We supply driverless transport systems to warehouses and factories. Customers now want pallets moved and set down at height without a driver, so we need an autonomous pallet forklift.

1. It carries 1,200 kg with the load's centre 500 mm from the fork face. It lifts 1,900 mm, at 0.1 m/s or faster when loaded.
2. Pallets are 1,200 x 800 mm, entered from the short side through openings 100 mm high. Forks must hang on an ISO 2328 class 2 carriage so that customers can change them.
3. Many stations are closed down to the floor. No leg or wheel may stand ahead of the fork face.
4. It passes gates 1,050 mm wide and 2,600 mm high, is at most 3,300 mm long with its forks, and turns within a radius of 1,900 mm. Our floors allow 2,500 kg for the empty truck.
5. It travels at 1.5 m/s in its main direction. Loaded, it climbs 5% ramps and holds on them.
6. People share the aisles. It must stop before it reaches anyone, in either direction, and will be assessed to ISO 3691-4. A walking operator must be able to take over.
7. Goods stand up to 2.0 m high along the routes, and it must still find its way.
8. It runs eight hours at a mean draw of 900 W on our stock battery: lead-acid, 24 V, 375 Ah, in a tray 212 x 794 x 632 mm. One person changes it without a crane.
9. It works in dry halls on smooth concrete.
10. We need 60 a year. This is a mid-priced product: uptime comes before the lowest price, but we watch cost. We are steel fabricators with a small machine shop. Press tools and injection moulds don't pay at this number, and assembly is done by fitters with hand tools and a hall crane.

---

## What the load does to the truck

x runs forward from the steering axis. The load axle is at 1,250 mm, the fork face at 1,400 and the load's centre at 1,900. The load therefore tips the truck with 1,200 kg x 0.65 m = 780 kg m. I want 1.5 times that in reserve, and the rear wheel must still grip on a ramp.

A 5% ramp takes about 2.2 kN: 3,460 kg x 9.81 x (0.05 + 0.015 rolling drag). The 3,460 kg is my tally of the truck, 2,260 kg, plus the load. A usual truck of this class weighs about 2,000 kg; I check against the heavier figure.

## Choices that set the layout

| Question | Chosen | Alternative, and why it loses |
|---|---|---|
| Balance | Counterweight at the drive end | Support legs need no ballast, but they stand under the load, which need 3 forbids |
| Drive | One steered, driven wheel | Two driven front wheels grip better, but the mast fills 630 of the 638 mm between the axle beams and leaves no room for gearmotors |
| Mast | Two stages, about 1,580 mm high lowered, cable pulley included | One stage of about 2.4 m would always stand in front of a navigation laser that scans at 2.25 m |
| Battery change | Sideways on rollers | Lifting it out upward needs a crane |

## Keeping the rear wheel on the floor

About 580 kg of steel slabs stand around the drive wheel. The wheel then carries an estimated 13.7 kN empty, which restores 1,397 kg x 1.25 m = 1,746 kg m, or 2.2 times the load's moment. With the forks at the top, the load's centre 500 mm above them and the mast tilted 2° forward, the load moves out by 2,262 mm x sin 2° = 79 mm and the ratio is still about 2.0.

Without the slabs the ratio falls to 1.3. The laden wheel would press with only 1.8 kN and grip with 0.8 kN, too little for the ramp.

One central wheel lets the truck rock sideways. Two pads at y = ±310, 10 mm off the floor, catch it at atan(10/310) = 1.8°. Shims come out as the tyre wears.

## One wheel that drives, steers and brakes

- **Traction:** 13 N m x 24 x 0.95 = 296 N m at the wheel; the ramp needs 2.2 kN x 0.127 m = 280 N m. Should the drag be higher, the motor's peak of 31 N m gives about 700 N m for a short climb, though the laden wheel slips at about 2.8 kN x 0.127 m = 356 N m. At 3,000 rpm the truck runs at 1.66 m/s. The gearbox is rated for 16 kN of wheel load.
- **Grip:** laden, the wheel carries 966 kg m x 9.81 / 1.25 m = 7.6 kN. At a friction of 0.44, less load transfer, I estimate 2.8 kN.
- **Steering:** scrubbing the 102 mm tyre at rest takes about 0.44 x 13.7 kN x 26 mm = 157 N m. The motor gives 1.2 x 244 x 0.8 = 234 N m. At the peak of 460 N m the pinion pushes with 3.0 kN; the motor's long nose takes 4 kN. Turning ±90° puts the pivot point between the load wheels.
- **Load wheels:** each carries 13.2 kN on two 6208 bearings.

## Lifting and tilting

Two 35 mm rams push the inner mast, and two leaf chains double the stroke of 950 mm. The rams must lift (2 x 1,336 + 118) kg x 9.81 = 27.4 kN; at 170 bar they give 31.7 kN. The pump's 2.6 cm³ x 2,600 rpm over their 1,924 mm² moves them at 59 mm/s and the forks at 0.117 m/s, or about 0.11 after leakage. Each chain carries 6.6 kN and breaks at 44 kN. Sprung anchors drop when a chain goes slack, and lowering stops.

At the top and tilted forward, the overhung load puts about 4.4 kN m into each mast channel. With a section modulus of 67,500 mm³ that is 65 MPa, against a yield of 355 MPa.

The mast tilts on two 30 mm pins. One 63/32 cylinder acts 360 mm above them and holds 12.1 kN m, against about 10.7 at worst.

## Seeing people, and being seen

One safety scanner looks through a slot in the bumper. A second stands on the chassis and looks through the mast, 175 mm above the floor. Below about 280 mm of fork height the mast's foot covers it. I allow muting only under 340 mm; the truck then creeps at 0.3 m/s and a sensor in each fork tip looks 0.5 m ahead. A low load blocks the view, so the computer bars forks-first travel while the feeler shows a pallet home and the forks are under 340 mm. A load is lifted past that height before the truck moves forward.

Forks first, speed is held to 0.8 m/s. The brake's first stage gives 14 x 24 / 0.127 = 2.65 kN, so the truck stops in 0.5 m on the level and 1.4 m down the ramp. The field reaches 1.6 m past the tips. Drive end first, from 1.66 m/s, both stages act and braking presses the drive wheel down; with about 4.2 kN I estimate 1.3 m and 2.2 m, inside a field of 2.5 m. Forks first, the first stage alone uses nearly all of the estimated 2.8 kN of grip, so laden stops must be measured in both directions on the customer's floor; if they run longer, the speed must come down.

The navigation laser scans at about 2.25 m, on a tower whose two legs leave the battery lid free between them. A tiller on the drive end serves the walking operator.

## Power, cables and hoses

The battery holds 9 kWh; 80% of that at 900 W lasts eight hours while the battery is new. Main cables run through a 315 A fuse and two contactors in series. A stop opens both, drops the brake through its own relay and shuts the valves.

Swapped valve leads could lower or tilt a load unasked. The plugs of each lead therefore have two keys, set 60, 100, 140 or 180° apart, which fit only its own valve and its own socket on the output board. Each valve must still be tried after wiring.

The drive unit's leads hang in a loop long enough for a quarter turn each way. The carriage lead runs over a pulley and is drawn taut by a spring. The lift hoses run straight aft from the rams.

## Materials and processes for 60 a year

| Pieces | Material | Process and what it asks |
|---|---|---|
| Chassis, mast plates | S355, mostly 10 to 25 mm | Laser and weld; pivot bores are finished after welding |
| Mast channels and bars | S355 | Sawn and drilled |
| Ballast | S235 | Flat-cut slabs on M16 studs |
| Sheet of covers, tower and bumper | DC01, S235 | Laser, bend, coat; covers keep open corners, tower and bumper are welded |
| Hood, corner covers, head shell | ABS | Thermoformed; draft and large radii |
| Tiller covers, head and handle | PA12 | Printed, no tool |
| Hubs, sheaves, axles | S355, C45 | Turned |
| Ring gear, pinions | 42CrMo4 | Hobbed and hardened |
| Motors, gearbox, cylinders, forks, sensors | – | Bought |

## Building and servicing it

Weldments are painted first. Then come pads, ballast and load wheels, the drive unit brought up from below through the open bottom of the raised chassis, the mast with its carriage, the forks, power pack and battery, tiller, covers, the wired tower and last the battery lid. The leads from the tower to the chassis part at two coupler blocks. Two side doors, a front panel, a hood that lifts up the tiller arm and the battery lid give access.

## Check against the brief

| Need | Verdict |
|---|---|
| 1. Load and lift | Met by calculation: 1,200 kg, 1,900 mm, 0.11 m/s; roller contact on the channels to be proof-loaded, fatigue at the mast's welds to be worked out |
| 2. Pallets and forks | Met: 560 mm over the forks, blade top 62 mm up when lowered, class 2A carriage; other forks need the same tip sensors. An evenly loaded 1,200 mm pallet has its centre at 600 mm, though, and there the same moment allows only 1,200 x 0.65 / 0.75 = 1,040 kg. The buyer must say whether heavier ones will come, as mast, tilt and the drive wheel's grip in climbing and braking would then need recalculating |
| 3. Clear front | Met with the mast upright, as it stands to set a load down: wheel guards end 34 mm behind the fork face. Tilted back with the forks high, the face moves behind them, so the controls read the mast's inclinometer and bring the mast upright before the truck closes up to a station |
| 4. Size and mass | Met: 922 wide, 2,292 high with the mast low, 2,915 long, radius about 1,700 mm; about 2,260 kg |
| 5. Speed and ramp | Speed met at 1.66 m/s; holding takes 1.7 kN, and the brake gives 24 N m x 24 / 0.127 m = 4.5 kN; climbing and holding to be tested, since grip depends on the floor |
| 6. People | Not met with low forks, as said below; otherwise to be tested and assessed; hand control is provided |
| 7. Finding its way | Line of sight met at 2.25 m with the mast low; a raised mast blocks part of the view, so landmarks for docking with high forks must be planned in the rest |
| 8. Battery | Eight hours just met by a new battery, with no margin; worn to 80% of its capacity it lasts 6.4, so the buyer must say whether it may be changed in mid-shift. The one-person change is to be tested; it needs a roller stand 165 mm high, which isn't in the model yet |
| 9. Dry halls | Met: polyurethane tyres, painted steel |
| 10. Cost | Not costed, and uptime isn't shown: prices and service intervals must be worked out before release; no press tools or injection moulds needed |

Two weak spots remain. Only one wheel brakes, so a wet floor lengthens every stop. The truck can't sense water and depends on staff to close a wet route on the touchscreen; it then keeps off that route until they open it again.

The other needs design work before release. With low forks the truck relies on creep speed and the tip sensors, which miss a person beside the forks. A safety scanner at each front corner must watch the full width except for the pallet being entered. Still to be worked out are a low place for each beside the load wheels that fits the 1,050 mm gates, their fields at a pallet, and safety inputs for them and for the feeler, which only the computer reads: the safety controller's signal sockets are all taken. The model that follows doesn't have these scanners and inputs yet, and it can't be released without them.

design.py (build123d, millimetres) builds the pieces and their assembly, and ends with product, the parts list, where each made piece names the folder of its shop programs. Its other words: bodies: what moves as one, the first standing still; joins: how the copies of a body hold; joints: a tree, each at 0 in the pose drawn; stops: copies that meet at the end of a range; loops: pins that close a linkage; couples: gears, screws, belts and cables; rolls: how it runs on the floor; springs: their two ends; cables: drawn only; order: each copy with the way it comes from, and how far; show: about six seconds of the product at work; along: threaded on before the wire is fixed; carries: the load of its use; yearly: how many are made in a year; spec: the ratings, loads, sizes and flows of such a product; drives: what moves each axis; tools: tool points with their payload; unit: two parts of one bought reducer or screw; tolerances: datums, sizes and fits that matter, by piece. Part 1 of 6:

FILE: design.py
"""Driverless counterbalanced pallet stacker, 1,200 kg at 500 mm, 1,900 mm lift.

x points to the fork tips, z up; the origin lies on the floor under the steering axis.
Plates lie flat on their own z = 0 and are dimensioned from that datum. A third number in a corner is its radius.
"""
from functools import cache
from math import acos, cos, pi, radians, sin, tan

from build123d import *
from build123d.topology import topo_explore_connected_faces


UP, DOWN, FORE, AFT, FAR, NEAR = (0, 0, 1), (0, 0, -1), (1, 0, 0), (-1, 0, 0), (0, 1, 0), (0, -1, 0)
BOTH = (-1, 1)  # near side, far side


def grid(us, vs):
    return [(u, v) for u in us for v in vs]


def pair(v):
    return (-v, v)


def ring(radius, count, start=0):
    return [(radius * cos(radians(start + 360 * k / count)), radius * sin(radians(start + 360 * k / count))) for k in range(count)]


def mirrored(points):
    """Half of a plan outline, and its other half."""
    return [*points, *[(p[0], -p[1], *p[2:]) for p in reversed(points) if p[1]]]


# ISO metric fasteners
PITCH = {3: 0.5, 4: 0.7, 5: 0.8, 6: 1, 8: 1.25, 10: 1.5, 12: 1.75, 16: 2, 20: 2.5}
CLEAR = {3: 3.4, 4: 4.5, 5: 5.5, 6: 6.6, 8: 9, 10: 11, 12: 13.5, 16: 18}
CAP_HEAD = {3: (5.5, 2.5), 4: (7, 3), 5: (8.5, 4), 6: (10, 5), 8: (13, 6), 10: (16, 8), 12: (18, 10)}  # across, key
BUTTON_HEAD = {4: (7.6, 2.2, 2.5), 5: (9.5, 2.75, 3), 6: (10.5, 3.3, 4), 8: (14, 4.4, 5), 10: (17.5, 5.5, 6)}  # across, high, key
HEXAGON = {5: (8, 3.5, 4.7), 8: (13, 5.3, 6.8), 10: (16, 6.4, 8.4), 12: (18, 7.5, 10.8), 16: (24, 10, 14.8)}  # flats, head, nut
CLINCH_HOLE = 8.75

EDGE_BREAK = 0.3  # on cut edges that a hand meets: large pieces are brushed before they are coated, small ones tumbled

# Chassis, a weldment of S355 plate
HALF, SILL, BODY_TOP, RAIL_TOP = 400, 45, 900, 930
SIDE_T, SIDE_X, SEAM_X = 10, 98, 530
SIDE_OUTLINE = [(SIDE_X, SILL, 8), (330, SILL, 60), (400, 26, 60), (495, 26, 30), (SEAM_X, SILL), (SEAM_X, BODY_TOP), (SIDE_X, BODY_TOP, 8)]
WINDOW_X, WINDOW_Z = (279, 499), (163, 850)
BATTERY_WINDOW = [(WINDOW_X[0], WINDOW_Z[0], 5), (WINDOW_X[1], WINDOW_Z[0], 5), (WINDOW_X[1], WINDOW_Z[1], 30), (WINDOW_X[0], WINDOW_Z[1], 30)]
BULKHEAD_T, REAR_WALL_X = 10, 263
FRONT_WALL_X, BAY_X = SEAM_X - BULKHEAD_T, REAR_WALL_X + BULKHEAD_T
LOOM_Y, LOOM_Z, LOOM_HOLE = 240, 835, 60
BATTERY_X, BATTERY_Z, BATTERY_SIZE = 389, 165, (212, 794, 632)
BED_ROLLER_D, BED_AXLE_D, BED_AXLE_END, BED_ROLLERS_Y = 50, 17, (12, 10), [134 * (k - 2.5) for k in range(6)]  # the battery rolls out to the near side
BED_Z = BATTERY_Z - BED_ROLLER_D / 2
GUIDE_T, GUIDE_Z, END_STOP = 6, (SILL + BULKHEAD_T, 200), (60, 12)
PLUG, PLUG_HALF, PLUG_NOSE, PLUG_SCREWS = (40, 846), (80, 36, 60), 25, grid((60, 100), [818])  # a half is long, high, deep
COUPLER, COUPLER_PORTS, COUPLER_SCREWS = (326, 872), [18 * (k - 2) for k in range(5)], grid(pair(51), [0])
CLEAT, STOP_Y, STOP_Z, STOP_H, STOP_NOTCH, TRAY_WALL = (20, 40, 20), 283, 775, 35, 10, 5
STOP_X = FRONT_WALL_X - CLEAT[0] / 2
NOSE_T, NOSE_Y, NOSE_X = 12, 362, -185
NOSE_IN = NOSE_Y - NOSE_T
NOSE_OUTLINE = [(NOSE_X, 40), (REAR_WALL_X, 40), (REAR_WALL_X, BODY_TOP), (-62, BODY_TOP, 70), (-62, 790, 10), (NOSE_X, 790)]
DRIVE_PLATE_Z, DRIVE_PLATE_T, SLEW_RECESS = 390, 25, 5
DRIVE_PLATE_TOP, SLEW_SEAT_Z = DRIVE_PLATE_Z + DRIVE_PLATE_T, DRIVE_PLATE_Z + SLEW_RECESS
TOOLING_HOLES = grid((-150, 230), pair(225))
FLOOR_Z, FLOOR_T, SHELF_Y = 40, 20, 204
FLOOR_TOP, SHELF_MID = FLOOR_Z + FLOOR_T, (SHELF_Y + NOSE_IN) / 2
# The slabs are the counterweight. They stand about the drive wheel and behind it, to keep it gripping under the rated load,
# and with them the truck restores 2.2 times that load's moment about the load axle
SLAB_X, SLAB_Y, SLAB_BOLTS, SLAB_SWEEP_D = (NOSE_X + 5, REAR_WALL_X - 12), (135, NOSE_IN - 8), (-50, 180), 406  # 8 clear of the steered gearbox
PACKER_T, TAIL_SLAB_T, REAR_SLAB_T = 25, 100, 150  # the packers set the tail slab between the scanner's slot and the bumper's deck
TAIL_SLAB_Z = FLOOR_TOP + PACKER_T
REAR_SLAB_Z = TAIL_SLAB_Z + TAIL_SLAB_T + PACKER_T
TAIL_SLAB_END = [(-324, SLAB_Y[1], 15), (-367, 301, 15), (-412, SLAB_Y[0], 15)]
REAR_SLAB_END = [(-230, SLAB_Y[1], 15), (-255, 317, 15), (-255, SLAB_Y[0], 15)]
TOP_SLAB_T, TOP_SLABS, TOP_SLAB_BOLTS = 120, 2, grid((-110, 110), [SHELF_MID])  # on the far side; the motor's leads swing on the near one
DECK_T, DECK_TOP = 10, 160  # the front bay's floor
# The pads stand abreast of the drive wheel, where a ramp takes under 2 of their 10 of clearance. Rocked, the truck lands on one at 1.8 degrees.
PAD, PAD_H, PAD_GRIP, WEAR_SHIMS = (0, 310), 22, 7, (11, 60, 8)  # a shim comes out for each 2 that the tyre wears, and at 8 the tyre is changed
RAIL_W, RAIL_T, RAIL_X = 90, RAIL_TOP - BODY_TOP, 215
FRAME_T, FRAME_Y = 15, 397
FRAME_IN = FRAME_Y - FRAME_T
SLOPE_TOP, SLOPE_FOOT = (908, 890), (995, 660)
ARCH = (1112, 240)
FRAME_OUTLINE = [(SEAM_X, FLOOR_Z), (ARCH[0], FLOOR_Z), (*ARCH, 16), (1220, ARCH[1]), (1220, 648, 25), (1050, 655), (*SLOPE_FOOT, 6), SLOPE_TOP, (SEAM_X, SLOPE_TOP[1])]
WALL_X, WALL_T, WALL_TOP, CAP_SIZE = 1060, 25, 635, (60, 20)
WALL_FACE, CAP_X, CAP_TOP = WALL_X + WALL_T, 1070, WALL_TOP + CAP_SIZE[1]
POST_T, POST_CABLE_X, POST_CLAMPS_Z = 20, 1114, (720, 1150)
CABLE_POST = [(1100.5, 653), (1138, 651.4), (1138, 1174, 6), (1112, 1174, 6), (1112, 1356, 4), (1098, 1356, 4)]
HOSE_Y, RAM_PORT_Z = 350, 276  # each hose runs straight aft from its ram, over the axle beam and through the wall
PORT_D, PORT_PITCH, BURST_VALVE_L, HOSE_END_L = 16.66, 1.337, 34, 40  # G3/8
MAST_CABLE_HOLE, SCANNER_CABLE_HOLE = (HOSE_Y, 540), (150, 260)
WALL_HOLE, WALL_HOLES = 36, [*grid(pair(HOSE_Y), [RAM_PORT_Z]), MAST_CABLE_HOLE, SCANNER_CABLE_HOLE]  # a crimped G3/8 hose end passes the grommet
# The fork-side scanner stands still on the chassis and scans 175 above the floor, through the mast and under a pallet at travel height.
# Lower down the mast masks it, and so does a pallet on laden forks. Its field is muted only while the mast switch says that the forks are under 340:
# the truck then creeps at 0.3 m/s, and the sensors in the fork tips look ahead
FORK_SCANNER, SCANNER_SHELF = (1140, 295), (100, 140, 10)

# Load wheels: polyurethane 200 x 100 on two 6208 bearings
WHEELBASE, LOAD_R, LOAD_W, HUB_D = 1250, 100, 100, 160
BEAM_T, BEAM_Y, BEAM_TOP = 25, 344, 240
BEAM_OUTLINE = [(WALL_FACE, FLOOR_Z), (1312, 38, 55), (1312, 165, 45), (1183, BEAM_TOP, 20), (WALL_FACE, BEAM_TOP)]
AXLE_BOLTS, AXLE_PILOT, AXLE_FLANGE = ring(41, 6), 50, 12
WHEEL_BEARING, WHEEL_SEATS = (40, 80, 18), (30, 78)
AXLE_END = WHEEL_SEATS[1] + WHEEL_BEARING[2]
FENDER_T, FENDER_X, FENDER_Y, TOE_PLATE_Z = 8, 1366, (350, 450), (30, 130)
FENDER_PATH = [(FENDER_X, TOE_PLATE_Z[0]), (FENDER_X, 170), (1300, ARCH[1]), ARCH, (ARCH[0], TOE_PLATE_Z[0])]

# Mast pivot and tilt cylinder
PIVOT, PIVOT_D, PIVOT_LUG_Y, MAST_LUG_Y, LUG_T = (1150, 200), 30, 283, 312, 20
PIVOT_SHIM = (30.2, 42, 3)  # packs of 0 to 6, chosen on assembly, take up the widths of the two weldments
TILT_REAR, TILT_FRONT, TILT_PIN_D, TILT_LUG_Y = (860, 560), (1145, 560), 25, 65
TILT_RANGE, TILT_STROKE = (-4, 2), (-26, 14)  # the piston bottoms just past each end
PIVOT_CLIP, TILT_CLIP, END_PLAY = (28.6, 37, 1.5), (23.9, 31, 1.2), 0.8
PIVOT_GRIP, TILT_GRIP = BEAM_Y - PIVOT_LUG_Y + LUG_T + PIVOT_SHIM[2] + END_PLAY, 2 * TILT_LUG_Y + END_PLAY

# Covers
FORMED_WALL = 3  # drawn even; forming thins the deepest corners to about 1
SKIRT, SHEET_T, PANEL_T = 8, 2, 3
HOOD_TOP, HOOD_RIM, HOOD_HOLE, HOOD_SWEEP_X = 935, 802, 150, 1800  # with cowl and base off, the hood lifts up the tiller arm for service
HOOD_PROFILE = [(-196, 700), (400, 700), (400, HOOD_TOP), (-183, HOOD_TOP, 115)]
HOOD_SCREWS, GAUGE = grid([70], pair(268)), (45, -205)
KEY = Pos(HOOD_SWEEP_X, 0) * Rot(0, 0, -4.5) * Pos(-74 - HOOD_SWEEP_X, 0, 820) * Rot(0, -18, 0) * Pos(0, 0, 116)  # a flat seat on the hood's round edge
KEY_PEG = (0, 14.5)
HOOD_POST_H = 130
CORNER_DEPTH, CORNER_OUTLINE = 40, [(-78, 14, 36), (92, 50, 36), (92, 920, 36), (-78, 920, 80)]
CORNER_Y = NOSE_Y + CORNER_DEPTH
CREASE, CREASE_L, CREASE_R, CREASE_DEPTH = (0, 835), 90, 6, 1.5  # a moulded crease carries the nose cover's edge on upward
CORNER_FLOAT = 0.15  # the screws seat on the posts, so that the plastic can grow with heat
CORNER_SCREWS, WING_SCREW, BUMPER_SCREWS = [(34, 857), (34, 179)], (-9, 531), [(-38, 200), (-98, 68)]
CABINET_X, CABINET_HALF, CABINET_Z = -270, 324, (222, 815)
FRONT_SCREWS_Y, FRONT_SCREWS_Z = pair(298), (245, 520, 798)
CABINET_TOP_SCREWS = grid(pair(200), [772])
# Under the sole's nose the foot of a 5% slope takes 22, and the tread's flat and wear up to 15
BUMPER_T, BUMPER_Z, SOLE_Z, SOLE_T = 5, (82, 218), 40, 10
BUMPER_PATH = [(-22, -CORNER_Y), (-142, -CORNER_Y), (-240, -435), (-377, -307), (-420, -150)]
BAND_SCREWS = grid([80], (94, 134))  # along the band's first slant, and up
SOLE_OUTLINE = [(-200, -385, 15), (-90, -385, 5), (-90, -420, 10), (-135, -458, 30), (-255, -462, 60), (-400, -325, 80), (-445, -155, 80)]
SCANNER_X, SCANNER_H, SCANNER_SCREWS, BUMPER_DECK_Z, BUMPER_DECK_T = -345, 150, grid(pair(30), pair(40)), 192, 5
CAP_H, CAP_WALL, CAP_SCREWS = 42, 2.5, grid([0], pair(128))
BUMPER_RIB, BUMPER_RIBS = (60, 10), grid([-232], pair(75))  # they tie sole to deck in the scanner's blind quarter
PANEL_EAR = (553, 915)  # it stands up through a notch in the bay lid's bevel
PANEL_OUTLINE = [(SEAM_X + 4, SILL, 2), (SLOPE_FOOT[0], SILL, 2), (*SLOPE_FOOT, 2), (*SLOPE_TOP, 2), (PANEL_EAR[0], SLOPE_TOP[1], 2), (*PANEL_EAR, 4), (SEAM_X + 4, PANEL_EAR[1], 4)]
PANEL_FOOT_X = (594, 805)
PANEL_SCREWS = [*grid([547], (270, 539, 808)), *grid(PANEL_FOOT_X, [119]), (913, 544)]
PANEL_HOLE, PANEL_HOLES = 14, grid(PANEL_FOOT_X, [142])
PIN_COVER, PIN_COVER_SCREWS = (1122, 1196, 513, 615), grid([1178], (528, 600))
DOOR, DOOR_GAP, DOOR_AXIS, LEAF_REACH, HINGE_SCREWS_Z = (600, 863, 216, 816), 4, (598, HALF + 5), 16, (256, 516, 776)
PULL, PULL_SIZE, LOCK = (736, 639), (118, 36), (803, 748)
LOCK_GRIP, LOCK_CAM_T, LOCK_SQUARE = HALF - FRAME_IN + 0.8, 6, 8
BAY_LID_TOP, BAY_LID_X, BAY_LID_HALF, BAY_LID_SCREWS = 925, 872, 368, grid(pair(250), [885])
STIFFENER, STIFFENER_X, STIFFENER_SCREWS = (25, 680, 10), 588, grid([0], pair(240))
SLOPE_SCREW_X, SLOPE_SCREWS_Y, FINGER_HOLES = 1050, pair(250), grid([1022], pair(360))
LID_TOP, LID_X, LID_HALF, LID_AXIS, LID_HINGE_Y = 980, (225, 528), 346, (235, 958), 212
LID_PLATE_T, LID_SCREWS = 6, grid((255, 292), pair(LID_HINGE_Y))
LID_HANDLE_Z, LID_HANDLE_SCREWS = 962, grid(pair(60), [0])
BULKHEAD_SCREWS = [(s * LID_HINGE_Y + dy, 885) for s in BOTH for dy in pair(12)]

# Sensor tower
TOWER_T, STRIP_T, LEG_IN, ROOF_TOP, ROOF_SKIRT = 4, 3, 350, 1920, 1890
TOWER_IN, FOOT_T = HALF - TOWER_T, 12
FOOT_TOP = RAIL_TOP + FOOT_T
TOE, INSTEP, KNEE, CHIN = (150, 971), (340, 985), (378, 1500), (225, 1630)
FOOT_BOLTS, FOOT_BOLT_Y, FOOT_DOWEL = (185, 300, 495), 327, (400, 330)
LEG_HOLE, LEG_HOLE_D = (455, 371), 30  # an M12 plug passes beside four leads
ROOF_NOSE = [(CHIN[0], -389), (180, -345, 80), (122, 0, 1700)]
HATCH, HATCH_SCREWS = (453, 524, -347, 347), grid((465, 512), pair(335))
SHELL_RIM, SHELL_SWEEP_X, SHELL_SCREW = 262, 1750, (245, 1716)
TUBE_X, TUBE_D, TUBE_TOP, LIGHT_Z, LIGHT_LEDS = 287, 232, 2215, 2020, 44
LASER_TOP, LASER_H, LEVEL_T = 2292, 222, 6
LASER_Z = LASER_TOP - LASER_H
LEVEL_RODS, LASER_SCREWS = ring(86, 3), grid(pair(40), pair(40))
LEVEL_SPRING = (11, 17, 30)  # each holds the plate up against its top nut with 330 N, so a socket levels it from above
AERIAL = (272, -352)
SCREEN, SCREEN_SIZE, LAMP_BAR, STOP_BUTTON, RESET_BUTTON = (378, 1758), (172, 132), (378, 1850), (378, 1622), (346, 1676)
SCREEN_SCREWS, LAMP_SCREWS = grid(pair(80), pair(60)), grid(pair(80), [0])
CONSOLE = [(287, 1868, 4), (287, 1630, 10), (345, 1574, 20), (411, 1574, 20), (469, 1630, 10), (469, 1868, 4)]
RADIO, SOUNDER, HEAD_UNIT_SCREWS = (455, 110), (455, -110), grid([0], pair(48))

# Drive unit: 3 kW motor, 4:1 helical and 6:1 bevel stage, wheel 254 x 102
DRIVE_R, DRIVE_W, RIM_R, WHEEL_BOLTS = 127, 102, 100, ring(45, 5, 90)
HELICAL_RATIO, BEVEL_RATIO, LAYSHAFT_Y = 4, 6, 100
GEAR_Z, GEAR_W, GEAR_BORE = 325, 30, 180
MOTOR_Z, MOTOR_H, MOTOR_D, MOTOR_BOLTS = 335, 240, 170, ring(75, 4, 45)
MOTOR_TOP, MOTOR_STUDS = MOTOR_Z + MOTOR_H, [(-22, -72), (0, -75), (22, -72)]
# The six leads hang in a loop between a cleat on the nose plate and one on the motor
LEAD_CLEAT, LEAD_CLEAT_SCREWS, LEAD_RISE, LEADS = (100, 30, 26), grid(pair(44), [0]), 15, {-22: 10, 0: 10, 22: 10, -11: 5, 11: 5, 33: 5}  # place: diameter
MOTOR_PAD_Y, MOTOR_PAD_Z, WALL_CLEAT_Z, LOOP_Z = -101, 535, 640, 445
BRAKE_H, BRAKE_SCREWS, ENCODER_H, ENCODER_SCREWS = 50, ring(50, 3, 90), 32, ring(35, 2)
BRAKE_SHAFT, BRAKE_HUB_Z, BRAKE_GLAND, HUB_COLLAR, HUB_PLAY = 24, (2, 26), (33, -40), 8, 0.3
ENCODER_HUB = (10, 16, ENCODER_H)  # shaft, journal, height
TAPER_BEARING, LAY_BEARING, MOTOR_BEARING = (45, 85, 21), (25, 52, 16), (25, 52, 15)

# Steering: 40:1 planetary gearmotor, 18 teeth on 110, module 3
MODULE, RING_TEETH, PINION_TEETH, BACKLASH = 3, 110, 18, 0.25
SLEW_Z, SLEW_H, SLEW_RACE, SLEW_OD, SLEW_OPENING = GEAR_Z + GEAR_W, 35, 242, 300, 228
SLEW_INNER_BOLTS, SLEW_OUTER_BOLTS = ring(103, 8, 22.5), ring(138, 8, 22.5)
PINION_PLACES = [Rot(0, 0, 360 / RING_TEETH * teeth) * Pos(MODULE * (RING_TEETH + PINION_TEETH) / 2, 0) for teeth in (0, 14)]
PINION_Z, PINION_W, PINION_BORE, PINION_KEY, PINION_CLIP = GEAR_Z - 2, GEAR_W + 4, 22, (6, 2.8), (21, 28, 1.2)
STEER_PILOT, STEER_NOSE, STEER_SCREWS = 70, 55, grid(pair(35), pair(35))  # the nose brings the output bearing to 30 from the mesh
STEER_RANGE, STEER_STOPS, STEER_STOP_D, STEER_STOP_Z = 90, grid(pair(162), [-101]), 36, 285  # the gearbox meets the posts 4 degrees past the range

# Tiller
TILLER_Z, TILLER_LEAN, TILLER_SWING = 985, 8, 72
TILLER_PLATE_TOP, TILLER_PLATE_T, LEDGE_SIZE, LEDGE_X, LEDGE_PITCH = 800, 12, (160, 40, 20), 10, 110
LEDGE_Y = NOSE_IN - LEDGE_SIZE[1] / 2
LEDGE_SCREWS = grid((LEDGE_X - LEDGE_PITCH / 2, LEDGE_X + LEDGE_PITCH / 2), pair(LEDGE_Y))
SPINDLE_BEARING, HOUSING_H, HOUSING_SCREWS = (70, 100, 16), 90, ring(67, 4, 45)  # 61914
SPINDLE_Z, SPINDLE_TOP, SPINDLE_BORE, SPINDLE_CLIP = 752, 937, 56, (67, 80, 2.5)
TURRET_T, TURRET_SCREWS, SENSOR_SCREWS = 8, grid(pair(26), pair(46)), ring(58, 2, 90)
SENSOR_H = 10
SENSOR_HUB = (SPINDLE_BEARING[0] - 1, 76, SENSOR_H)
TURRET_TOP = SPINDLE_TOP + TURRET_T
CLEVIS_Y, CLEVIS_T, TILLER_PIN_D, TILLER_CLIP = 33.5, 6, 16, (15.2, 21, 1)
ARM_SECTION, ARM_WALL, ARM_SPAN, ARM_SCREW = (50, 40), 4, (40, 325), 303
SPRING_EYE, SPRING_FOOT_Z, SPRING_PIN_D = (-16, 24), 761, 8
FOOT_PIN_GRIP, FOOT_PIN_CLIP = SPINDLE_BEARING[0] - 0.5, (7.6, 12, 0.8)
COWL_R, COWL_Y, COWL_SCREWS, BASE_R = 88, 42, grid(pair(21), [956]), 93
HEAD_ROWS = [(278, -31, 31, 26), (305, -48, 32, 36), (335, -64, 27, 45), (380, -86, -3, 52), (430, -110, -39, 54), (470, -126, -68, 50), (490, -128, -88, 42)]  # along, back, front, half width
GRIP_CENTRE, GRIP_TILT, GRIP_SIZE, GRIP_D = (-25, 0, 417), 35, (124, 300), 28
THROTTLE, THROTTLE_Y, THROTTLE_SET, THROTTLE_SWING = (-84, 442), 48, 15, 30
BELLY_X, BELLY_PEG, BELLY_STROKE = -108, (0, 22), 4
ARM = Pos(0, 0, TILLER_Z) * Rot(0, -TILLER_LEAN, 0)
ARM_DOWN = ARM * Rot(0, -TILLER_SWING, 0)
GRIP = Pos(*GRIP_CENTRE) * Rot(0, 90 - GRIP_TILT, 0)
GRIP_SCREWS = grid(pair(GRIP_SIZE[0] / 2), pair(16))
TILLER_STOP = (10, 20)  # flat bars across the clevis
TILLER_STOPS = [arm * Pos(s * (ARM_SECTION[0] + TILLER_STOP[0]) / 2, 0, along) for arm, s, along in ((ARM, 1, 22), (ARM_DOWN, -1, 38))]
# The knuckle's cam passes the switch from 15 to 65 degrees of the swing; outside that band the brake is on in manual mode
CAM_R, SWITCH_GAP, SWITCH_DIP, DRIVE_BAND, SWITCH_SCREWS = 31, 2, 30, (15, 65), grid([15], pair(5))
SWITCH = Pos(0, TILLER_Z) * Rot(0, 0, -SWITCH_DIP) * Pos(CAM_R + SWITCH_GAP, 0)
SPINDLE_FLANGE, SWIVEL_T, SWIVEL_STOP_D, SWIVEL_REACH, SWIVEL_SCREWS = 12, 10, 30, 93, grid(pair(46), pair(26))
SWIVEL_Z = SPINDLE_TOP - SPINDLE_FLANGE - SWIVEL_T

STROKE, RAISED = 950, 155
CHANNEL = (110, 45, 15)  # deep, wide, wall; the rolled section's root radii are left off
OUTER_X, OUTER_Y, OUTER_Z = 1255, 315, (60, 1450)
INNER_X, INNER_Y, INNER_Z = 1265, 266, (70 + RAISED, 1455 + RAISED)
OUTER_BACK, INNER_BACK = OUTER_X - CHANNEL[0] / 2, INNER_X - CHANNEL[0] / 2
CROSS_T, CROSS_H, CROSS_Z, MID_CROSS_Z, RIB_T, RIB_Z = 15, 80, (100, 1190), (475, 770), 20, (690, 1230)
RIB_TOP = RIB_Z[1] + RIB_T
TILT_LUG_H = 55  # a rib runs above the tilt lugs and a second right under them
RIB_X = 1115
RIB_PATH = [(RIB_X, -230, 20), (1150, -OUTER_Y, 10)]
TIE_T = 25
TIE_TOP = INNER_Z[1] + TIE_T
TIE_OUTLINE = [(1064, -250, 40), (1127, -382, 40), (1275, -382, 20), (1275, -272, 10), (1320, -272, 4), (1320, -221, 4), (1140, -221, 10), (1122, -200, 10)]
RAM, RAM_D, ROD_D, RAM_Z, RAM_CLAMP_Z = (1245, HOSE_Y), 56, 35, (260, 1360), 1300
ROLLER, STUB_PILOT, STUB_COLLAR, PAD_T = (35, 79.4, 21), 25, 4, 6.5  # rollers are picked in 0.5 steps to suit each channel
PAD_SHIM = (9, 45, 2)  # packs of 0 to 4 set each pad 0.5 off its web, and take up wear
PAD_SEAT = STUB_COLLAR + ROLLER[2] + PAD_SHIM[2]
MAST_ROLLERS_Z, CARRIAGE_ROLLERS_Z = (120 + RAISED, 470 + RAISED), (125 + 2 * RAISED, 460 + 2 * RAISED)
ROLLER_SHIFT = (CHANNEL[0] - 2 * CHANNEL[2] - ROLLER[1]) / 2  # the lower roller bears on the rear flange, the upper on the front one
MAST_ROLLERS, CARRIAGE_ROLLERS = ([(x + dx, z) for dx, z in zip(pair(ROLLER_SHIFT), zs)] for x, zs in ((OUTER_X, MAST_ROLLERS_Z), (INNER_X, CARRIAGE_ROLLERS_Z)))
SHEAVE, SHEAVE_R, CHAIN_Y, CHAIN_D = (1190, 1560), 50, 175, 14
SHEAVE_BEARING, SHEAVE_CLIP = (35, 72, 27), (33, 42, 1.5)  # 3207, double row
SHEAVE_RING = (63, 75, 2.5)  # DIN 472
BRACKET_Y = INNER_Y - CHANNEL[1]
HEAD_BEAM, HEAD_BEAM_X = (100, 25), 1097  # takes the 2.3 kN m between each ram and its sheave
KEEPER, KEEPER_GAP = (30, 61, 10), 3  # a slack chain can't pass between keeper and flange
# Each anchor hangs on a nut, a jam nut and a split pin; the chains are taken up at the carriage. On the mast a taut chain draws the anchor's tube
# up against the rib. When the chain goes slack, on either side of its sheave, a spring draws the anchor's head down and away from its sensor
ANCHOR_STUD, ANCHOR_HEAD, ANCHOR_JAW, SPLIT_PIN_Z, JAM_NUT_H = 110, (20, 24, 35), 17, -101, 8
ANCHOR_DROP, ANCHOR_TUBE, ANCHOR_WASHER = 12, (17, 22, 40), (17, 30, 3)
ANCHOR_SPRING = (23, 29, ANCHOR_TUBE[2])  # 200 N fitted and 115 N dropped, against 660 N from the empty carriage
ANCHOR_GRIP = ANCHOR_DROP + RIB_T + ANCHOR_TUBE[2] + ANCHOR_WASHER[2]
CHAIN_SENSOR_Y, CHAIN_SENSOR_H, CHAIN_SENSOR_SCREWS = 130, ANCHOR_DROP + ANCHOR_HEAD[2] - 6, grid(pair(16), [0])
BOTTOM_TIE = (90, 10)
CARRIAGE_STOP, CARRIAGE_STOP_SCREWS = (60, 95, 30), grid(pair(15), [30])  # keeps a carriage on slack chains in its channels
SHEAVE_SEAT = BRACKET_Y - CHAIN_Y - SHEAVE_BEARING[2] / 2
PULLEY, PULLEY_R, PULLEY_Y = (1190, 1681), 45, 211  # carries the cable's loop over the mast
HOOP_R, HOOP_BAR = PULLEY_R + 5, (3, 35)  # 3 off the pulley's rim, so that the 6 mm lead can't leave the groove
CLIP_SCREW, CHEEK_CLIPS_Z = 9, (465 + 2 * RAISED, 350 + 2 * RAISED)  # they hold that lead in the pulley's plane
# On the mast the lead slides through the anchor rib to a grip that a spring draws down with 16 N, and lies slack from there to its clip.
# The grip rises up to 45 as the chains stretch and wear, and sinks up to 40 when the forks land
LEAD_X, LEAD_HOLE, LEAD_LOOP = PULLEY[0] - PULLEY_R, 22, 50  # an M12 plug passes the grommet
LEAD_SPRING, LEAD_SPRING_Y, EYE_HOLE, EYE_WIRE, EYE_H = (1.2, 12, 160), PULLEY_Y - 12, 7, 3, 10  # wire, across, fitted length
LEAD_SPRING_Z = RIB_Z[0] + RIB_T + EYE_H + EYE_HOLE / 2
LEAD_GRIP_Z = LEAD_SPRING_Z + LEAD_SPRING[2] + EYE_HOLE / 2
GUARD_X, GUARD_SCREWS = 1157, grid(pair(270), (745, CROSS_Z[1]))
HEIGHT_ENCODER_X, INCLINOMETER, MAST_JUNCTION = 1150, (1138, 60), (1172, 268)
JUNCTION_H, JUNCTION_PORTS, TRUNK_PORTS, WIRE_OUTLET_H = 26, grid(pair(11), (-18, 0, 18)), grid(pair(9), [15]), 78
DRAW_WIRE_X = HEIGHT_ENCODER_X - 36
# The mast switch sees the inner channel's foot, across 3, for the first 140 of the stroke
MAST_SWITCH, MAST_SWITCH_T, MAST_SWITCH_SCREWS, SWITCH_TAB = (243, INNER_Z[0] - RAISED + 140), 12, grid(pair(7), [-20]), (30, 10)

# Carriage to ISO 2328 class 2A; forks 35 x 100 x 1070
FORK_FACE, FORK_TOP, FORK_T, FORK_W, FORK_L, FORK_Y = 1400, 62 + 2 * RAISED, 35, 100, 1070, 230
FORK_BACK, FORK_TIP, FORK_TAPER = FORK_FACE - FORK_T, 12, 500
# A sensor lies in a pocket under each tip; its lead is potted in a groove along the middle of one flank, where bending leaves the steel unstressed
TIP_SENSOR, TIP_SENSOR_X, TIP_ROOF, TIP_SENSOR_SCREWS, LEAD_GROOVE = (36, 20, 7), FORK_L - 4, 5, grid((-28, -14), [0]), 5
FORK_LEAD = [(FORK_L - 100, -TIP_ROOF - TIP_SENSOR[2] / 2), (FORK_L - FORK_TAPER, -FORK_T / 2), (-FORK_T / 2, -FORK_T / 2), *grid((-FORK_T / 2, -50), [270])]
CARRIAGE_LOW = FORK_TOP - FORK_T + 76
CARRIAGE_TOP = CARRIAGE_LOW + 407
LIP, LIP_H, LIP_ANGLE, CARRIAGE_BAR = 16, 13, 20, (660, 30, 80)
NOTCHES = (-280, -FORK_Y, -150, 150, FORK_Y, 280)
HOOK, HOOK_PLAY, LATCH_Y = (80, 40, 29), 0.8, 15  # wide, deep, over the lip
LATCH_SEAT = (-FORK_T - LATCH_Y, CARRIAGE_TOP - FORK_TOP, FORK_W / 2)
CHEEK_X, CHEEK_Y, SHELF_Z = 1227, 217, 200 + 2 * RAISED
CARRIAGE_STOP_Z = SHELF_Z - RAISED - 5 - CARRIAGE_STOP[1]
LOAD_SENSOR, JUNCTION = (1318, -85), (1290, 90)
FEELER, FEELER_L, FEELER_LEAN, FEELER_SCREWS = (FORK_BACK + 18, CARRIAGE_TOP - 20), 468, 16, grid((13, 33), [-42])  # a pallet that is home pushes it upright
BACKREST_T, BACKREST_RAIL = 10, (1382, 953)
BAR_MID = FORK_BACK - CARRIAGE_BAR[1] / 2
BACKREST_SCREWS = [(BAR_MID, CARRIAGE_LOW + 50), (BAR_MID, CARRIAGE_TOP - 50)]

# Power electronics in the cabinet
CONTROLLER_T, CONTROLLER_PLATE_SCREWS = 8, (450, 765)
CONTROLLER_X = NOSE_X - CONTROLLER_T
UNIT_Z, LOOM_SLOT = 535, (-335, 335, 696, 744)
STEER_UNIT_Y, TRACTION_UNIT_Y, PUMP_UNIT_Y, CONTACTORS_Y, FUSE_Y = -285, -140, 25, (133, 225), 317
CONTROLLER_SIZE, STEER_UNIT_SIZE, SWITCHGEAR_SCREWS = (150, 180, 70), (110, 180, 70), [(-22, -35), (22, 35)]
SMALL_UNIT_SCREWS, JUNCTION_SCREWS, CLAMP_SCREW = grid([0], pair(20)), grid([0], pair(34)), 12
CONTROL_FUSE, STEERING_FUSE = (300, 456), (180, 456)
BRAKE_RELAY, RELAY_SIZE, RELAY_SCREWS, RELAY_PORTS = (TRACTION_UNIT_Y - 12, 658), (66, 36, 26), grid(pair(40), [0]), grid((24, 0, -24), [14])
CONTROL_FUSE_SCREWS = [(y, z + v) for y, z in (CONTROL_FUSE, STEERING_FUSE) for u, v in SMALL_UNIT_SCREWS]

# Control panel and power pack in the front bay
PANEL_Y, PANEL_SPAN, PANEL_TOP, PANEL_FEET = -140, (560, 820), 770, grid((620, 780), [-112])
CONTROL_PANEL_T, PANEL_CLAMP = 6, (800, 745)
BOARD, BOARD_SIZE, BOARD_SCREWS, BOARD_T = (690, 700), (130, 90), grid(pair(60), pair(40)), 1.6
BOARD_OUTPUTS, BOARD_INLET, BOARD_CAN, BOARD_LOOP = grid([13 * (k - 2.5) for k in range(7)], [39]), (30, -38), (-30, -38), (58, 27)
DIN_Z, DIN_SCREWS, SAFETY_X, CONVERTER_X = 520, (578, 802), 650, 755
COMPUTER, COMPUTER_SIZE = (690, 310), (200, 150, 150)
# Keyed sockets: along the unit, and out from the panel
SOCKET_H, MODULE_H = 8, 100
SAFETY_PORTS, MODULE_PORTS = grid([15 * (k - 3.5) for k in range(8)], (74, 56)), grid((-16, 0, 16), [60])
COMPUTER_PORTS = [*[(14 * k - 70, (114, 130)[k % 2]) for k in range(8)], *grid((SAFETY_X - COMPUTER[0], CONVERTER_X - COMPUTER[0]), [60])]
PACK, MOUNTS, MOUNT_H = (690, 200), grid(pair(102), pair(102)), 25
PACK_SCREWS = grid(pair(54), pair(54))
SOLENOIDS = (-48, -16, 16, 48)  # lift, lower, tilt back, tilt forward
PACK_Z, TANK_H, BLOCK_H, PUMP_MOTOR_H = DECK_TOP + MOUNT_H, 227, 70, 220


# ---------------------------------------------------------------- sketching and placing


def aim(at, way=UP, x_dir=None):
    """A place whose z axis points along way."""
    return Location(Plane(at, x_dir=x_dir or (FAR if abs(way[0]) > 0.9 else FORE), z_dir=way))


def side(y):
    """For a plate drawn in x and z: its thickness runs from y toward the near side."""
    return aim((0, y, 0), NEAR)


def sides(outer, thick):
    return [side(thick - outer), side(outer)]


def cross(x):
    """For a plate drawn in y and z: its thickness runs from x toward the forks."""
    return aim((x, 0, 0), FORE)


def outward(points, y, signs=BOTH):
    """Places at (x, z) points on both flanks, looking out."""
    return [aim((x, s * y, z), (0, s, 0)) for s in signs for x, z in points]


def oblong(u0, u1, v0, v1, r=0):
    return [(u0, v0, r), (u1, v0, r), (u1, v1, r), (u0, v1, r)]


def figure(points, plane=Plane.XY):
    """A polygon with rounded corners."""
    with BuildSketch(plane) as sketch:
        Polygon(*[p[:2] for p in points], align=None)
        for p in points:
            if len(p) > 2 and p[2]:
                fillet(sketch.vertices().sort_by_distance((p[0], p[1], 0))[0], p[2])
    return sketch.sketch


def mitre(a, b, c, by):
    """Corner b moved to the left of the run a, b, c, and whether the run turns left there."""
    u, v = (Vector(*b[:2]) - Vector(*a[:2]), Vector(*c[:2]) - Vector(*b[:2]))
    u, v = (u if u.length else v).normalized(), (v if v.length else u).normalized()
    p = Vector(*b[:2]) + Vector(-u.Y - v.Y, u.X + v.X) * by / (1 + u.dot(v))
    return (p.X, p.Y), u.cross(v).Z > 0


def inset(points, by):
    """An anticlockwise outline, one wall further in."""
    return [(*mitre(a, b, c, by)[0], *[r - by for r in b[2:]]) for a, b, c in zip(points[-1:] + points[:-1], points, points[1:] + points[:1])]


def folded(points, thick, radius, plane=Plane.XY):
    """The section of a bent sheet that lies to the left of the points; radii are inside radii."""
    right, left = [], []
    for a, b, c in zip(points[:1] + points[:-1], points, points[1:] + points[-1:]):
        corner, turns_left = mitre(a, b, c, thick)
        r = b[2] if len(b) > 2 else radius
        bent = a is not b and c is not b
        right.append((*b[:2], bent * (r + thick * turns_left)))
        left.append((*corner, bent * (r + thick * (not turns_left))))
    return figure(right + left[::-1], plane)


def turned(points):
    """Revolves (radius, z) points about the z axis."""
    revolve(figure(points, Plane.XZ), Axis.Z)


def block(x0, x1, y0, y1, z0, z1, r=0, mode=Mode.ADD):
    extrude(figure(oblong(x0, x1, y0, y1, r), Plane.XY.offset(z0)), z1 - z0, mode=mode)


def rod(d, z0, z1, at=((0, 0),), on=Location(), mode=Mode.ADD):
    with Locations(*[on * Pos(u, v, (z0 + z1) / 2) for u, v in at]):
        Cylinder(d / 2, abs(z1 - z0), mode=mode)


def bore(d, z0, z1, at=((0, 0),), on=Location()):
    rod(d, z0, z1, at, on, Mode.SUBTRACT)


def holes(d, at=((0, 0),), on=Location()):
    bore(d, -2500, 2500, at, on)


def tapped(d, depth, at=((0, 0),), on=Location()):
    """Blind threads under a face, drilled three pitches deeper."""
    core, deep = d - PITCH[d], depth + 3 * PITCH[d]
    bore(d, -depth, 0, at, on)
    bore(core, -deep, 0, at, on)
    with Locations(*[on * Pos(u, v, -deep) for u, v in at]):
        Cone(0, core / 2, 0.3 * core, align=(Align.CENTER, Align.CENTER, Align.MAX), mode=Mode.SUBTRACT)


def countersunk(d, at, on):
    """Holes for ISO 10642 heads in the face given."""
    holes(CLEAR[d], at, on)
    top = 1.12 * d + 0.02
    with Locations(*[on * Pos(u, v) for u, v in at]):
        Cone(CLEAR[d] / 2, top, top - CLEAR[d] / 2, align=(Align.CENTER, Align.CENTER, Align.MAX), mode=Mode.SUBTRACT)


def window(points, plane=Plane.XY):
    extrude(figure(points, plane), 2500, both=True, mode=Mode.SUBTRACT)


def break_edges(sheet, thick, size):
    """Chamfers a sheet's outline and openings on both sides, all but the small screw holes. A size of 0 leaves the sheet as cut."""

    def is_square(edge):
        normals = [Face(face).normal_at(edge @ 0.5) for face in topo_explore_connected_faces(edge, sheet)]
        return normals[0].dot(normals[-1]) < 0.5

    if size:
        chamfer([edge for edge in sheet.edges() if edge.length > (pi * CLEAR[12] if edge.is_closed else thick) + size and is_square(edge)], size)


def break_ends(bar, axis):
    """Chamfers the two sawn ends of a bar."""
    faces = bar.faces().sort_by(axis)
    chamfer([*faces[0].edges(), *faces[-1].edges()], EDGE_BREAK)


def hexagon(flats, z0, z1, mode=Mode.ADD):
    extrude(figure(ring(flats / 2 / cos(pi / 6), 6), Plane.XY.offset(z0)), z1 - z0, mode=mode)


def sleeve(inner, outer, z0, z1, edge=0.5):
    a, b = inner / 2, outer / 2
    turned([(a + edge, z0), (b - edge, z0), (b, z0 + edge), (b, z1 - edge), (b - edge, z1), (a + edge, z1), (a, z1 - edge), (a, z0 + edge)])


def sockets(d, at=((0, 0),), on=Location()):
    """Keyed sockets on a face, each with its plug pushed home."""
    rod(d, -2, SOCKET_H / 2, at, on)
    rod(d - 2, SOCKET_H / 2, SOCKET_H, at, on)


def valve_sockets(d, at, on):
    """Each has two keys at an angle of its own, so that only its own plug fits."""
    sockets(d, at, on)
    for k, (u, v) in enumerate(at):
        for turn in (0, 60 + 40 * k):
            with Locations(on * Pos(u, v, SOCKET_H / 2) * Rot(0, 0, turn) * Pos(d / 2 - 0.5, 0)):
                Box(3, 2, SOCKET_H)


# ---------------------------------------------------------------- standard parts


@cache
def make_screw(standard, d, length):
    with BuildPart() as screw:
        turned([(0, -length), (0.4 * d, -length), (d / 2, 0.1 * d - length), (d / 2, 0), (0, 0)])
        if standard == "ISO4762":
            across, key = CAP_HEAD[d]
            turned([(0, 0), (across / 2, 0), (across / 2, 0.9 * d), (across / 2 - 0.1 * d, d), (0, d)])
            hexagon(key, 0.45 * d, d, Mode.SUBTRACT)
        elif standard in ("ISO7380", "TAPPING"):
            across, high, key = BUTTON_HEAD[round(d)]
            turned([(0, 0), (across / 2, 0), (across / 2, 0.2 * high), (0.38 * across, 0.7 * high), (0.22 * across, high), (0, high)])
            hexagon(key, 0.4 * high, high, Mode.SUBTRACT)
        elif standard == "ISO10642":
            turned([(0, -0.62 * d), (d / 2, -0.62 * d), (1.12 * d, 0), (0, 0)])
            hexagon(BUTTON_HEAD[d][2], -0.44 * d, 0, Mode.SUBTRACT)
        elif standard == "ISO4017":
            hexagon(HEXAGON[d][0], 0, HEXAGON[d][1])
        elif standard == "ISO4026":
            hexagon(d / 2, -0.6 * d, 0, Mode.SUBTRACT)
    return screw.part


@cache
def make_nut(d, high=None):
    with BuildPart() as nut:
        hexagon(HEXAGON[d][0], 0, high or HEXAGON[d][2])
        holes(d)
    return nut.part


def make_clinch_nut():
    with BuildPart() as nut:
        turned([(3, -0.9), (CLINCH_HOLE / 2, -0.9), (CLINCH_HOLE / 2, 0), (5.5, 0), (5.5, 4), (3, 4)])
    return nut.part


def make_ring(inner, outer, wide):
    """A washer, spacer, seal or one-piece bearing."""
    with BuildPart() as part:
        sleeve(inner, outer, 0, wide, 0.3)
    return part.part


def make_race(inner, outer, wide, outside):
    """One ring of a sealed ball bearing; the balls are drawn with the inner ring."""
    mid, ball = (inner + outer) / 4, min((outer - inner) / 8, wide / 4)
    with BuildPart() as race:
        if outside:
            sleeve(2 * mid + 2, outer, 0, wide)
        else:
            sleeve(inner, 2 * mid - 2, 0, wide)
        with Locations((0, 0, wide / 2)):
            Torus(mid, ball + 0.02 * outside, mode=Mode.SUBTRACT if outside else Mode.ADD)
    return race.part


def make_circlip(inner, outer, thick, gap=3):
    """DIN 471 on a shaft, or DIN 472 in a bore."""
    with BuildPart() as clip:
        rod(outer, 0, thick)
        holes(inner)
        block(0, outer, *pair(gap / 2), 0, thick, mode=Mode.SUBTRACT)
    return clip.part


def make_slotted_pin(d, length):
    """ISO 8752 as fitted; free, it is 0.5 larger than its hole."""
    with BuildPart() as pin:
        turned([(0.3 * d, 0), (0.42 * d, 0), (d / 2, 2), (d / 2, length - 2), (0.42 * d, length), (0.3 * d, length)])
        block(0, d, -0.3, 0.3, 0, length, mode=Mode.SUBTRACT)
    return pin.part


def make_split_pin():
    """ISO 1234 4 x 28 in an M16 stud, with its legs spread."""
    with BuildPart() as pin:
        rod(3.7, -10, 10)
        rod(7.4, -1.5, 1.5, [(0, 12)], side(0))
        holes(3.7, [(0, 12)], side(0))
        for s in BOTH:
            rod(2.6, -10, 0, on=Pos(0, 0, -9) * Rot(0, s * 45, 0))
    return pin.part


def headed_pin(d, grip, head, clip):
    """Outline of a pin with a head under z = 0 and a DIN 471 groove past its grip; 0.06 of running play."""
    r, groove, wide = (d - 0.06) / 2, clip[0] / 2, clip[2] + 0.1
    end = grip + wide + head
    return [(0, -head), (r + 3.5, -head), (r + 4, 0.5 - head), (r + 4, 0), (r, 0), (r, grip), (groove, grip), (groove, grip + wide), (r, grip + wide), (r, end - 1), (r - 1, end), (0, end)]


# ---------------------------------------------------------------- chassis


def make_side_plate(edge=EDGE_BREAK):
    with BuildPart() as plate:
        extrude(figure(SIDE_OUTLINE), SIDE_T)
        window(BATTERY_WINDOW)
        break_edges(plate.part, SIDE_T, edge)
    return plate.part


def make_bulkhead(edge=EDGE_BREAK):
    with BuildPart() as plate:
        block(SIDE_T - HALF, HALF - SIDE_T, FLOOR_Z, BODY_TOP, 0, BULKHEAD_T)
        holes(LOOM_HOLE, grid(pair(LOOM_Y), [LOOM_Z]))
        holes(6, [*BULKHEAD_SCREWS, *PLUG_SCREWS])
        for y in pair(COUPLER[0]):
            holes(4, COUPLER_SCREWS, Pos(y, COUPLER[1]))
        break_edges(plate.part, BULKHEAD_T, edge)
    return plate.part


def make_battery_floor(edge=EDGE_BREAK):
    with BuildPart() as plate:
        block(BAY_X, FRONT_WALL_X, SIDE_T - HALF, HALF - SIDE_T, 0, BULKHEAD_T)
        holes(30, grid([(BAY_X + FRONT_WALL_X) / 2], pair(200)))  # drains
        break_edges(plate.part, BULKHEAD_T, edge)
    return plate.part


def make_battery_guide():
    """Flush with the windows' edges; the rollers' axles drop into its slots."""
    slot = BED_AXLE_END[0] / 2 + 0.3
    with BuildPart() as plate:
        block(*pair(HALF - SIDE_T), *GUIDE_Z, 0, GUIDE_T)
        for y in BED_ROLLERS_Y:
            window(oblong(y - slot, y + slot, BED_Z - BED_AXLE_END[1] / 2, GUIDE_Z[1] + 10))
    return plate.part


def make_bed_roller_axle():
    with BuildPart() as axle:
        rod(BED_AXLE_D, *pair(BATTERY_SIZE[0] / 2 + 3))
        Box(*BED_AXLE_END, WINDOW_X[1] - WINDOW_X[0] + 2 * GUIDE_T - 1)  # its flatted ends
        for s in BOTH:
            rod(22, s * (BATTERY_SIZE[0] / 2 + 0.2), s * (BATTERY_SIZE[0] / 2 + 3))
    return axle.part


def make_bed_roller():
    with BuildPart() as roller:
        sleeve(BED_AXLE_D + 0.1, BED_ROLLER_D, *pair(BATTERY_SIZE[0] / 2), 1)
    return roller.part


def make_battery_end_stop():
    with BuildPart() as bar:
        block(*WINDOW_X, 0, END_STOP[0], 0, END_STOP[1])
    return bar.part


def make_nose_plate(edge=EDGE_BREAK):
    with BuildPart() as plate:
        extrude(figure(NOSE_OUTLINE), NOSE_T)
        window(oblong(110, 225, 460, 840, 30))
        holes(5, LEAD_CLEAT_SCREWS, Pos(0, WALL_CLEAT_Z))
        tapped(6, 14, [(z, NOSE_T / 2) for z in CONTROLLER_PLATE_SCREWS], aim((NOSE_X, 0, NOSE_T), AFT))
        break_edges(plate.part, NOSE_T, edge)
    return plate.part


def make_drive_plate():
    """The bearing's seat and both pinion pilots are cut in one set-up, before the plate is welded in, bolted flat to a jig."""
    with BuildPart() as plate:
        block(NOSE_X, REAR_WALL_X, -NOSE_IN, NOSE_IN, 0, DRIVE_PLATE_T)
        holes(SLEW_OPENING)
        bore(SLEW_OD, 0, SLEW_RECESS)
        holes(CLEAR[10], SLEW_OUTER_BOLTS)
        holes(CLEAR[8], TOOLING_HOLES)
        holes(44, grid(SLAB_BOLTS, pair(SHELF_MID)))  # for the socket on the ballast bolts
        holes(16, TOP_SLAB_BOLTS)
        for place in PINION_PLACES:
            holes(STEER_PILOT, on=place)
            holes(8, STEER_SCREWS, place)
    return plate.part


def make_ballast_shelf(edge=EDGE_BREAK):
    with BuildPart() as plate:
        block(NOSE_X, REAR_WALL_X, SHELF_Y, NOSE_IN, 0, FLOOR_T)
        holes(16, grid(SLAB_BOLTS, [SHELF_MID]))
        holes(10, [PAD])
        break_edges(plate.part, FLOOR_T, edge)
    return plate.part


def shelf_slab(end, thick):
    """A slab of the far side's stack, with the corners of its rear end."""
    extrude(figure([*[(SLAB_X[1], y, 15) for y in SLAB_Y], *end]), thick)
    holes(SLAB_SWEEP_D)
    holes(CLEAR[16], grid(SLAB_BOLTS, [SHELF_MID]))


def make_ballast_packer(edge=EDGE_BREAK):
    with BuildPart() as slab:
        shelf_slab([(SLAB_X[0], y, 15) for y in reversed(SLAB_Y)], PACKER_T)
        break_edges(slab.part, PACKER_T, edge)
    return slab.part

def make_tail_ballast():
    with BuildPart() as slab:
        shelf_slab(TAIL_SLAB_END, TAIL_SLAB_T)
    return slab.part


def make_rear_ballast():
    with BuildPart() as slab:
        shelf_slab(REAR_SLAB_END, REAR_SLAB_T)
        holes(STEER_PILOT + 14, on=PINION_PLACES[1])
    return slab.part


def make_top_ballast():
    """Its inner edge clears the slewing ring's screws and the steering encoder."""
    (back, front), outer = SLAB_X, SLAB_Y[1]
    with BuildPart() as slab:
        extrude(figure([(back, 152, 15), (60, 152, 15), (116, 208, 15), (front, 208, 15), (front, outer, 15), (back, outer, 15)]), TOP_SLAB_T)
        holes(CLEAR[16], TOP_SLAB_BOLTS)
    return slab.part


def make_anti_tip_pad():
    with BuildPart() as pad:
        turned([(5.5, 0), (34.5, 0), (35, 0.5), (35, PAD_H - 6), (29, PAD_H), (9, PAD_H), (9, PAD_GRIP), (5.5, PAD_GRIP)])
    return pad.part


def make_top_rail():
    with BuildPart() as bar:
        block(RAIL_X, SEAM_X, HALF - RAIL_W, HALF, 0, RAIL_T)
        holes(12, grid(FOOT_BOLTS[1:], [FOOT_BOLT_Y]))
        holes(10, [FOOT_DOWEL])
        holes(LEG_HOLE_D, [LEG_HOLE])
    return bar.part


def make_battery_cleat():
    with BuildPart() as cleat:
        Box(*CLEAT)
        holes(8)
    return cleat.part


def make_battery_stop():
    """Stands on its cleat at the origin, and hooks over the tray's wall in a notch: it holds the battery both ways."""
    wall, back = BATTERY_X + (BATTERY_SIZE[0] - TRAY_WALL) / 2 - STOP_X, CLEAT[0] / 2 - 0.5
    half = TRAY_WALL / 2 + 1.5
    with BuildPart() as stop:
        extrude(figure([(back, 0), (back, STOP_H), (wall - 18, STOP_H, 6), (wall - 18, 0, 3), (wall - half - 3, 0), (wall - half, 4), (wall - half, STOP_NOTCH + 1),
                        (wall + half, STOP_NOTCH + 1), (wall + half, 4), (wall + half + 3, 0)]), LUG_T)
        holes(CLEAR[8], [(0, LUG_T / 2)], side(0))
    return stop.part


def make_frame_plate(edge=EDGE_BREAK):
    with BuildPart() as plate:
        extrude(figure(FRAME_OUTLINE), FRAME_T)
        window(oblong(DOOR[0] + 7, DOOR[1] - 12, DOOR[2] + 12, DOOR[3] - 12, 10))
        holes(8, PANEL_SCREWS)
        holes(PANEL_HOLE, PANEL_HOLES)
        holes(40, [TILT_FRONT])  # the tilt pin goes in through it
        holes(5, [*grid([DOOR_AXIS[0] - LEAF_REACH], HINGE_SCREWS_Z), *PIN_COVER_SCREWS])
        break_edges(plate.part, FRAME_T, edge)
    return plate.part


def make_floor_plate():
    with BuildPart() as plate:
        block(SEAM_X, WALL_X, -FRAME_IN, FRAME_IN, 0, DECK_T)
        holes(8, MOUNTS, Pos(*PACK))
        holes(6, PANEL_FEET)
    return plate.part


def make_cross_wall(edge=EDGE_BREAK):
    with BuildPart() as plate:
        block(-FRAME_IN, FRAME_IN, FLOOR_Z, WALL_TOP, 0, WALL_T)
        window(oblong(*pair(TILT_LUG_Y - LUG_T), TILT_REAR[1] - 46, TILT_REAR[1] + 46, 12))
        holes(WALL_HOLE, WALL_HOLES)
        break_edges(plate.part, WALL_T, edge)
    return plate.part


def make_wall_cap():
    with BuildPart() as bar:
        Box(CAP_SIZE[0], 2 * FRAME_IN, CAP_SIZE[1])
        holes(6, grid([SLOPE_SCREW_X - CAP_X], SLOPE_SCREWS_Y))
    return bar.part


def make_scanner_shelf():
    with BuildPart() as plate:
        block(WALL_FACE, WALL_FACE + SCANNER_SHELF[0], *pair(SCANNER_SHELF[1] / 2), 0, SCANNER_SHELF[2])
        holes(CLEAR[5], SCANNER_SCREWS, Pos(FORK_SCANNER[0], 0))
    return plate.part


def wheel_guard(hand, edge):
    """Pushes a foot aside ahead of the tread and behind it."""
    with BuildPart() as guard:
        extrude(folded(FENDER_PATH, FENDER_T, 15, Plane.XZ.offset(FRAME_IN)), FENDER_Y[1] - FRAME_IN)
        block(FENDER_X - FENDER_T, FENDER_X, -FRAME_IN, -FENDER_Y[0], *TOE_PLATE_Z)
        break_edges(guard.part, FENDER_T, edge)
        if hand > 0:
            mirror(about=Plane.XZ, mode=Mode.REPLACE)
    return guard.part


def make_near_wheel_guard(edge=EDGE_BREAK):
    return wheel_guard(-1, edge)


def make_far_wheel_guard(edge=EDGE_BREAK):
    return wheel_guard(1, edge)


def make_axle_beam(edge=EDGE_BREAK):
    with BuildPart() as plate:
        extrude(figure(BEAM_OUTLINE), BEAM_T)
        holes(AXLE_PILOT, [(WHEELBASE, LOAD_R)])
        holes(12, AXLE_BOLTS, Pos(WHEELBASE, LOAD_R))
        holes(PIVOT_D, [PIVOT])
        break_edges(plate.part, BEAM_T, edge)
    return plate.part


def make_pivot_lug():
    x, z = PIVOT
    with BuildPart() as lug:
        extrude(figure([(WALL_FACE, z - 55), (x + 33, z - 55, 25), (x + 33, z + 35, 25), (WALL_FACE, z + 110)]), LUG_T)
        holes(PIVOT_D, [PIVOT])
    return lug.part


def make_tilt_anchor():
    x, z = TILT_REAR
    with BuildPart() as lug:
        extrude(figure([(x - 36, z - 36, 30), (WALL_X, z - 110), (WALL_X, z + 70), (x - 36, z + 36, 30)]), LUG_T)
        holes(TILT_PIN_D, [TILT_REAR])
    return lug.part


def make_cable_post(edge=EDGE_BREAK):
    with BuildPart() as post:
        extrude(figure(CABLE_POST), POST_T)
        for z in (790, 1000):
            window(oblong(1114, 1129, z - 35, z + 35, 6))
        holes(4, grid([POST_CABLE_X + CLAMP_SCREW], POST_CLAMPS_Z))
        break_edges(post.part, POST_T, edge)
    return post.part


def make_cover_post():
    with BuildPart() as post:
        rod(24, 0, CORNER_DEPTH)
        holes(10)
    return post.part


def make_ledge():
    with BuildPart() as bar:
        Box(*LEDGE_SIZE)
        holes(8, grid(pair(LEDGE_PITCH / 2), [0]))
    return bar.part


def make_steering_stop():
    with BuildPart() as post:
        rod(STEER_STOP_D, 0, DRIVE_PLATE_Z - STEER_STOP_Z)
    return post.part


def make_stub_axle():
    seat, pilot = (WHEEL_BEARING[0] - 0.02) / 2, (AXLE_PILOT - 0.06) / 2  # g6 seat: the wheel slides on, and the cap clamps its inner rings
    with BuildPart() as axle:
        turned([(0, -15), (pilot - 1, -15), (pilot, -14), (pilot, 0), (54.5, 0), (55, 0.5), (55, AXLE_FLANGE - 0.5), (54.5, AXLE_FLANGE), (25, AXLE_FLANGE, 3),
                (25, WHEEL_SEATS[0]), (seat, WHEEL_SEATS[0]), (seat, AXLE_END - 1.5), (seat - 1, AXLE_END - 0.5), (0, AXLE_END - 0.5)])
        holes(CLEAR[12], AXLE_BOLTS)
        tapped(10, 22, on=Pos(0, 0, AXLE_END - 0.5))
    return axle.part


def make_load_wheel_hub():
    rim, seat, (first, second), end = (HUB_D - 0.06) / 2, (WHEEL_BEARING[1] - 0.02) / 2, WHEEL_SEATS, 1 + LOAD_W  # the tread's bond line; N6 seats
    with BuildPart() as hub:
        turned([(60, 1), (rim - 1, 1), (rim, 3), (rim, end - 2), (rim - 1, end), (seat + 1, end), (seat, end - 1), (seat, second), (seat - 4, second),
                (seat - 4, first + WHEEL_BEARING[2] + 0.2), (seat, first + WHEEL_BEARING[2] + 0.2), (seat, first), (seat + 1, first - 1), (60, first - 1)])
    return hub.part


def make_wheel_spacer():
    with BuildPart() as spacer:
        sleeve(WHEEL_BEARING[0] + 0.5, 50, 0, WHEEL_SEATS[1] - WHEEL_SEATS[0] - WHEEL_BEARING[2])
    return spacer.part


def make_axle_cap():
    with BuildPart() as cap:
        rod(52, 0, 8)
        countersunk(10, [(0, 0)], Pos(0, 0, 8))
    return cap.part


def make_load_tyre():
    with BuildPart() as tyre:
        turned([(HUB_D / 2, 1), (LOAD_R, 3, 5), (LOAD_R, LOAD_W - 1, 5), (HUB_D / 2, LOAD_W + 1)])
    return tyre.part


def make_pivot_pin():
    with BuildPart() as pin:
        turned(headed_pin(PIVOT_D, PIVOT_GRIP, 5, PIVOT_CLIP))
    return pin.part


def make_tilt_pin():
    with BuildPart() as pin:
        turned(headed_pin(TILT_PIN_D, TILT_GRIP, 5, TILT_CLIP))
    return pin.part
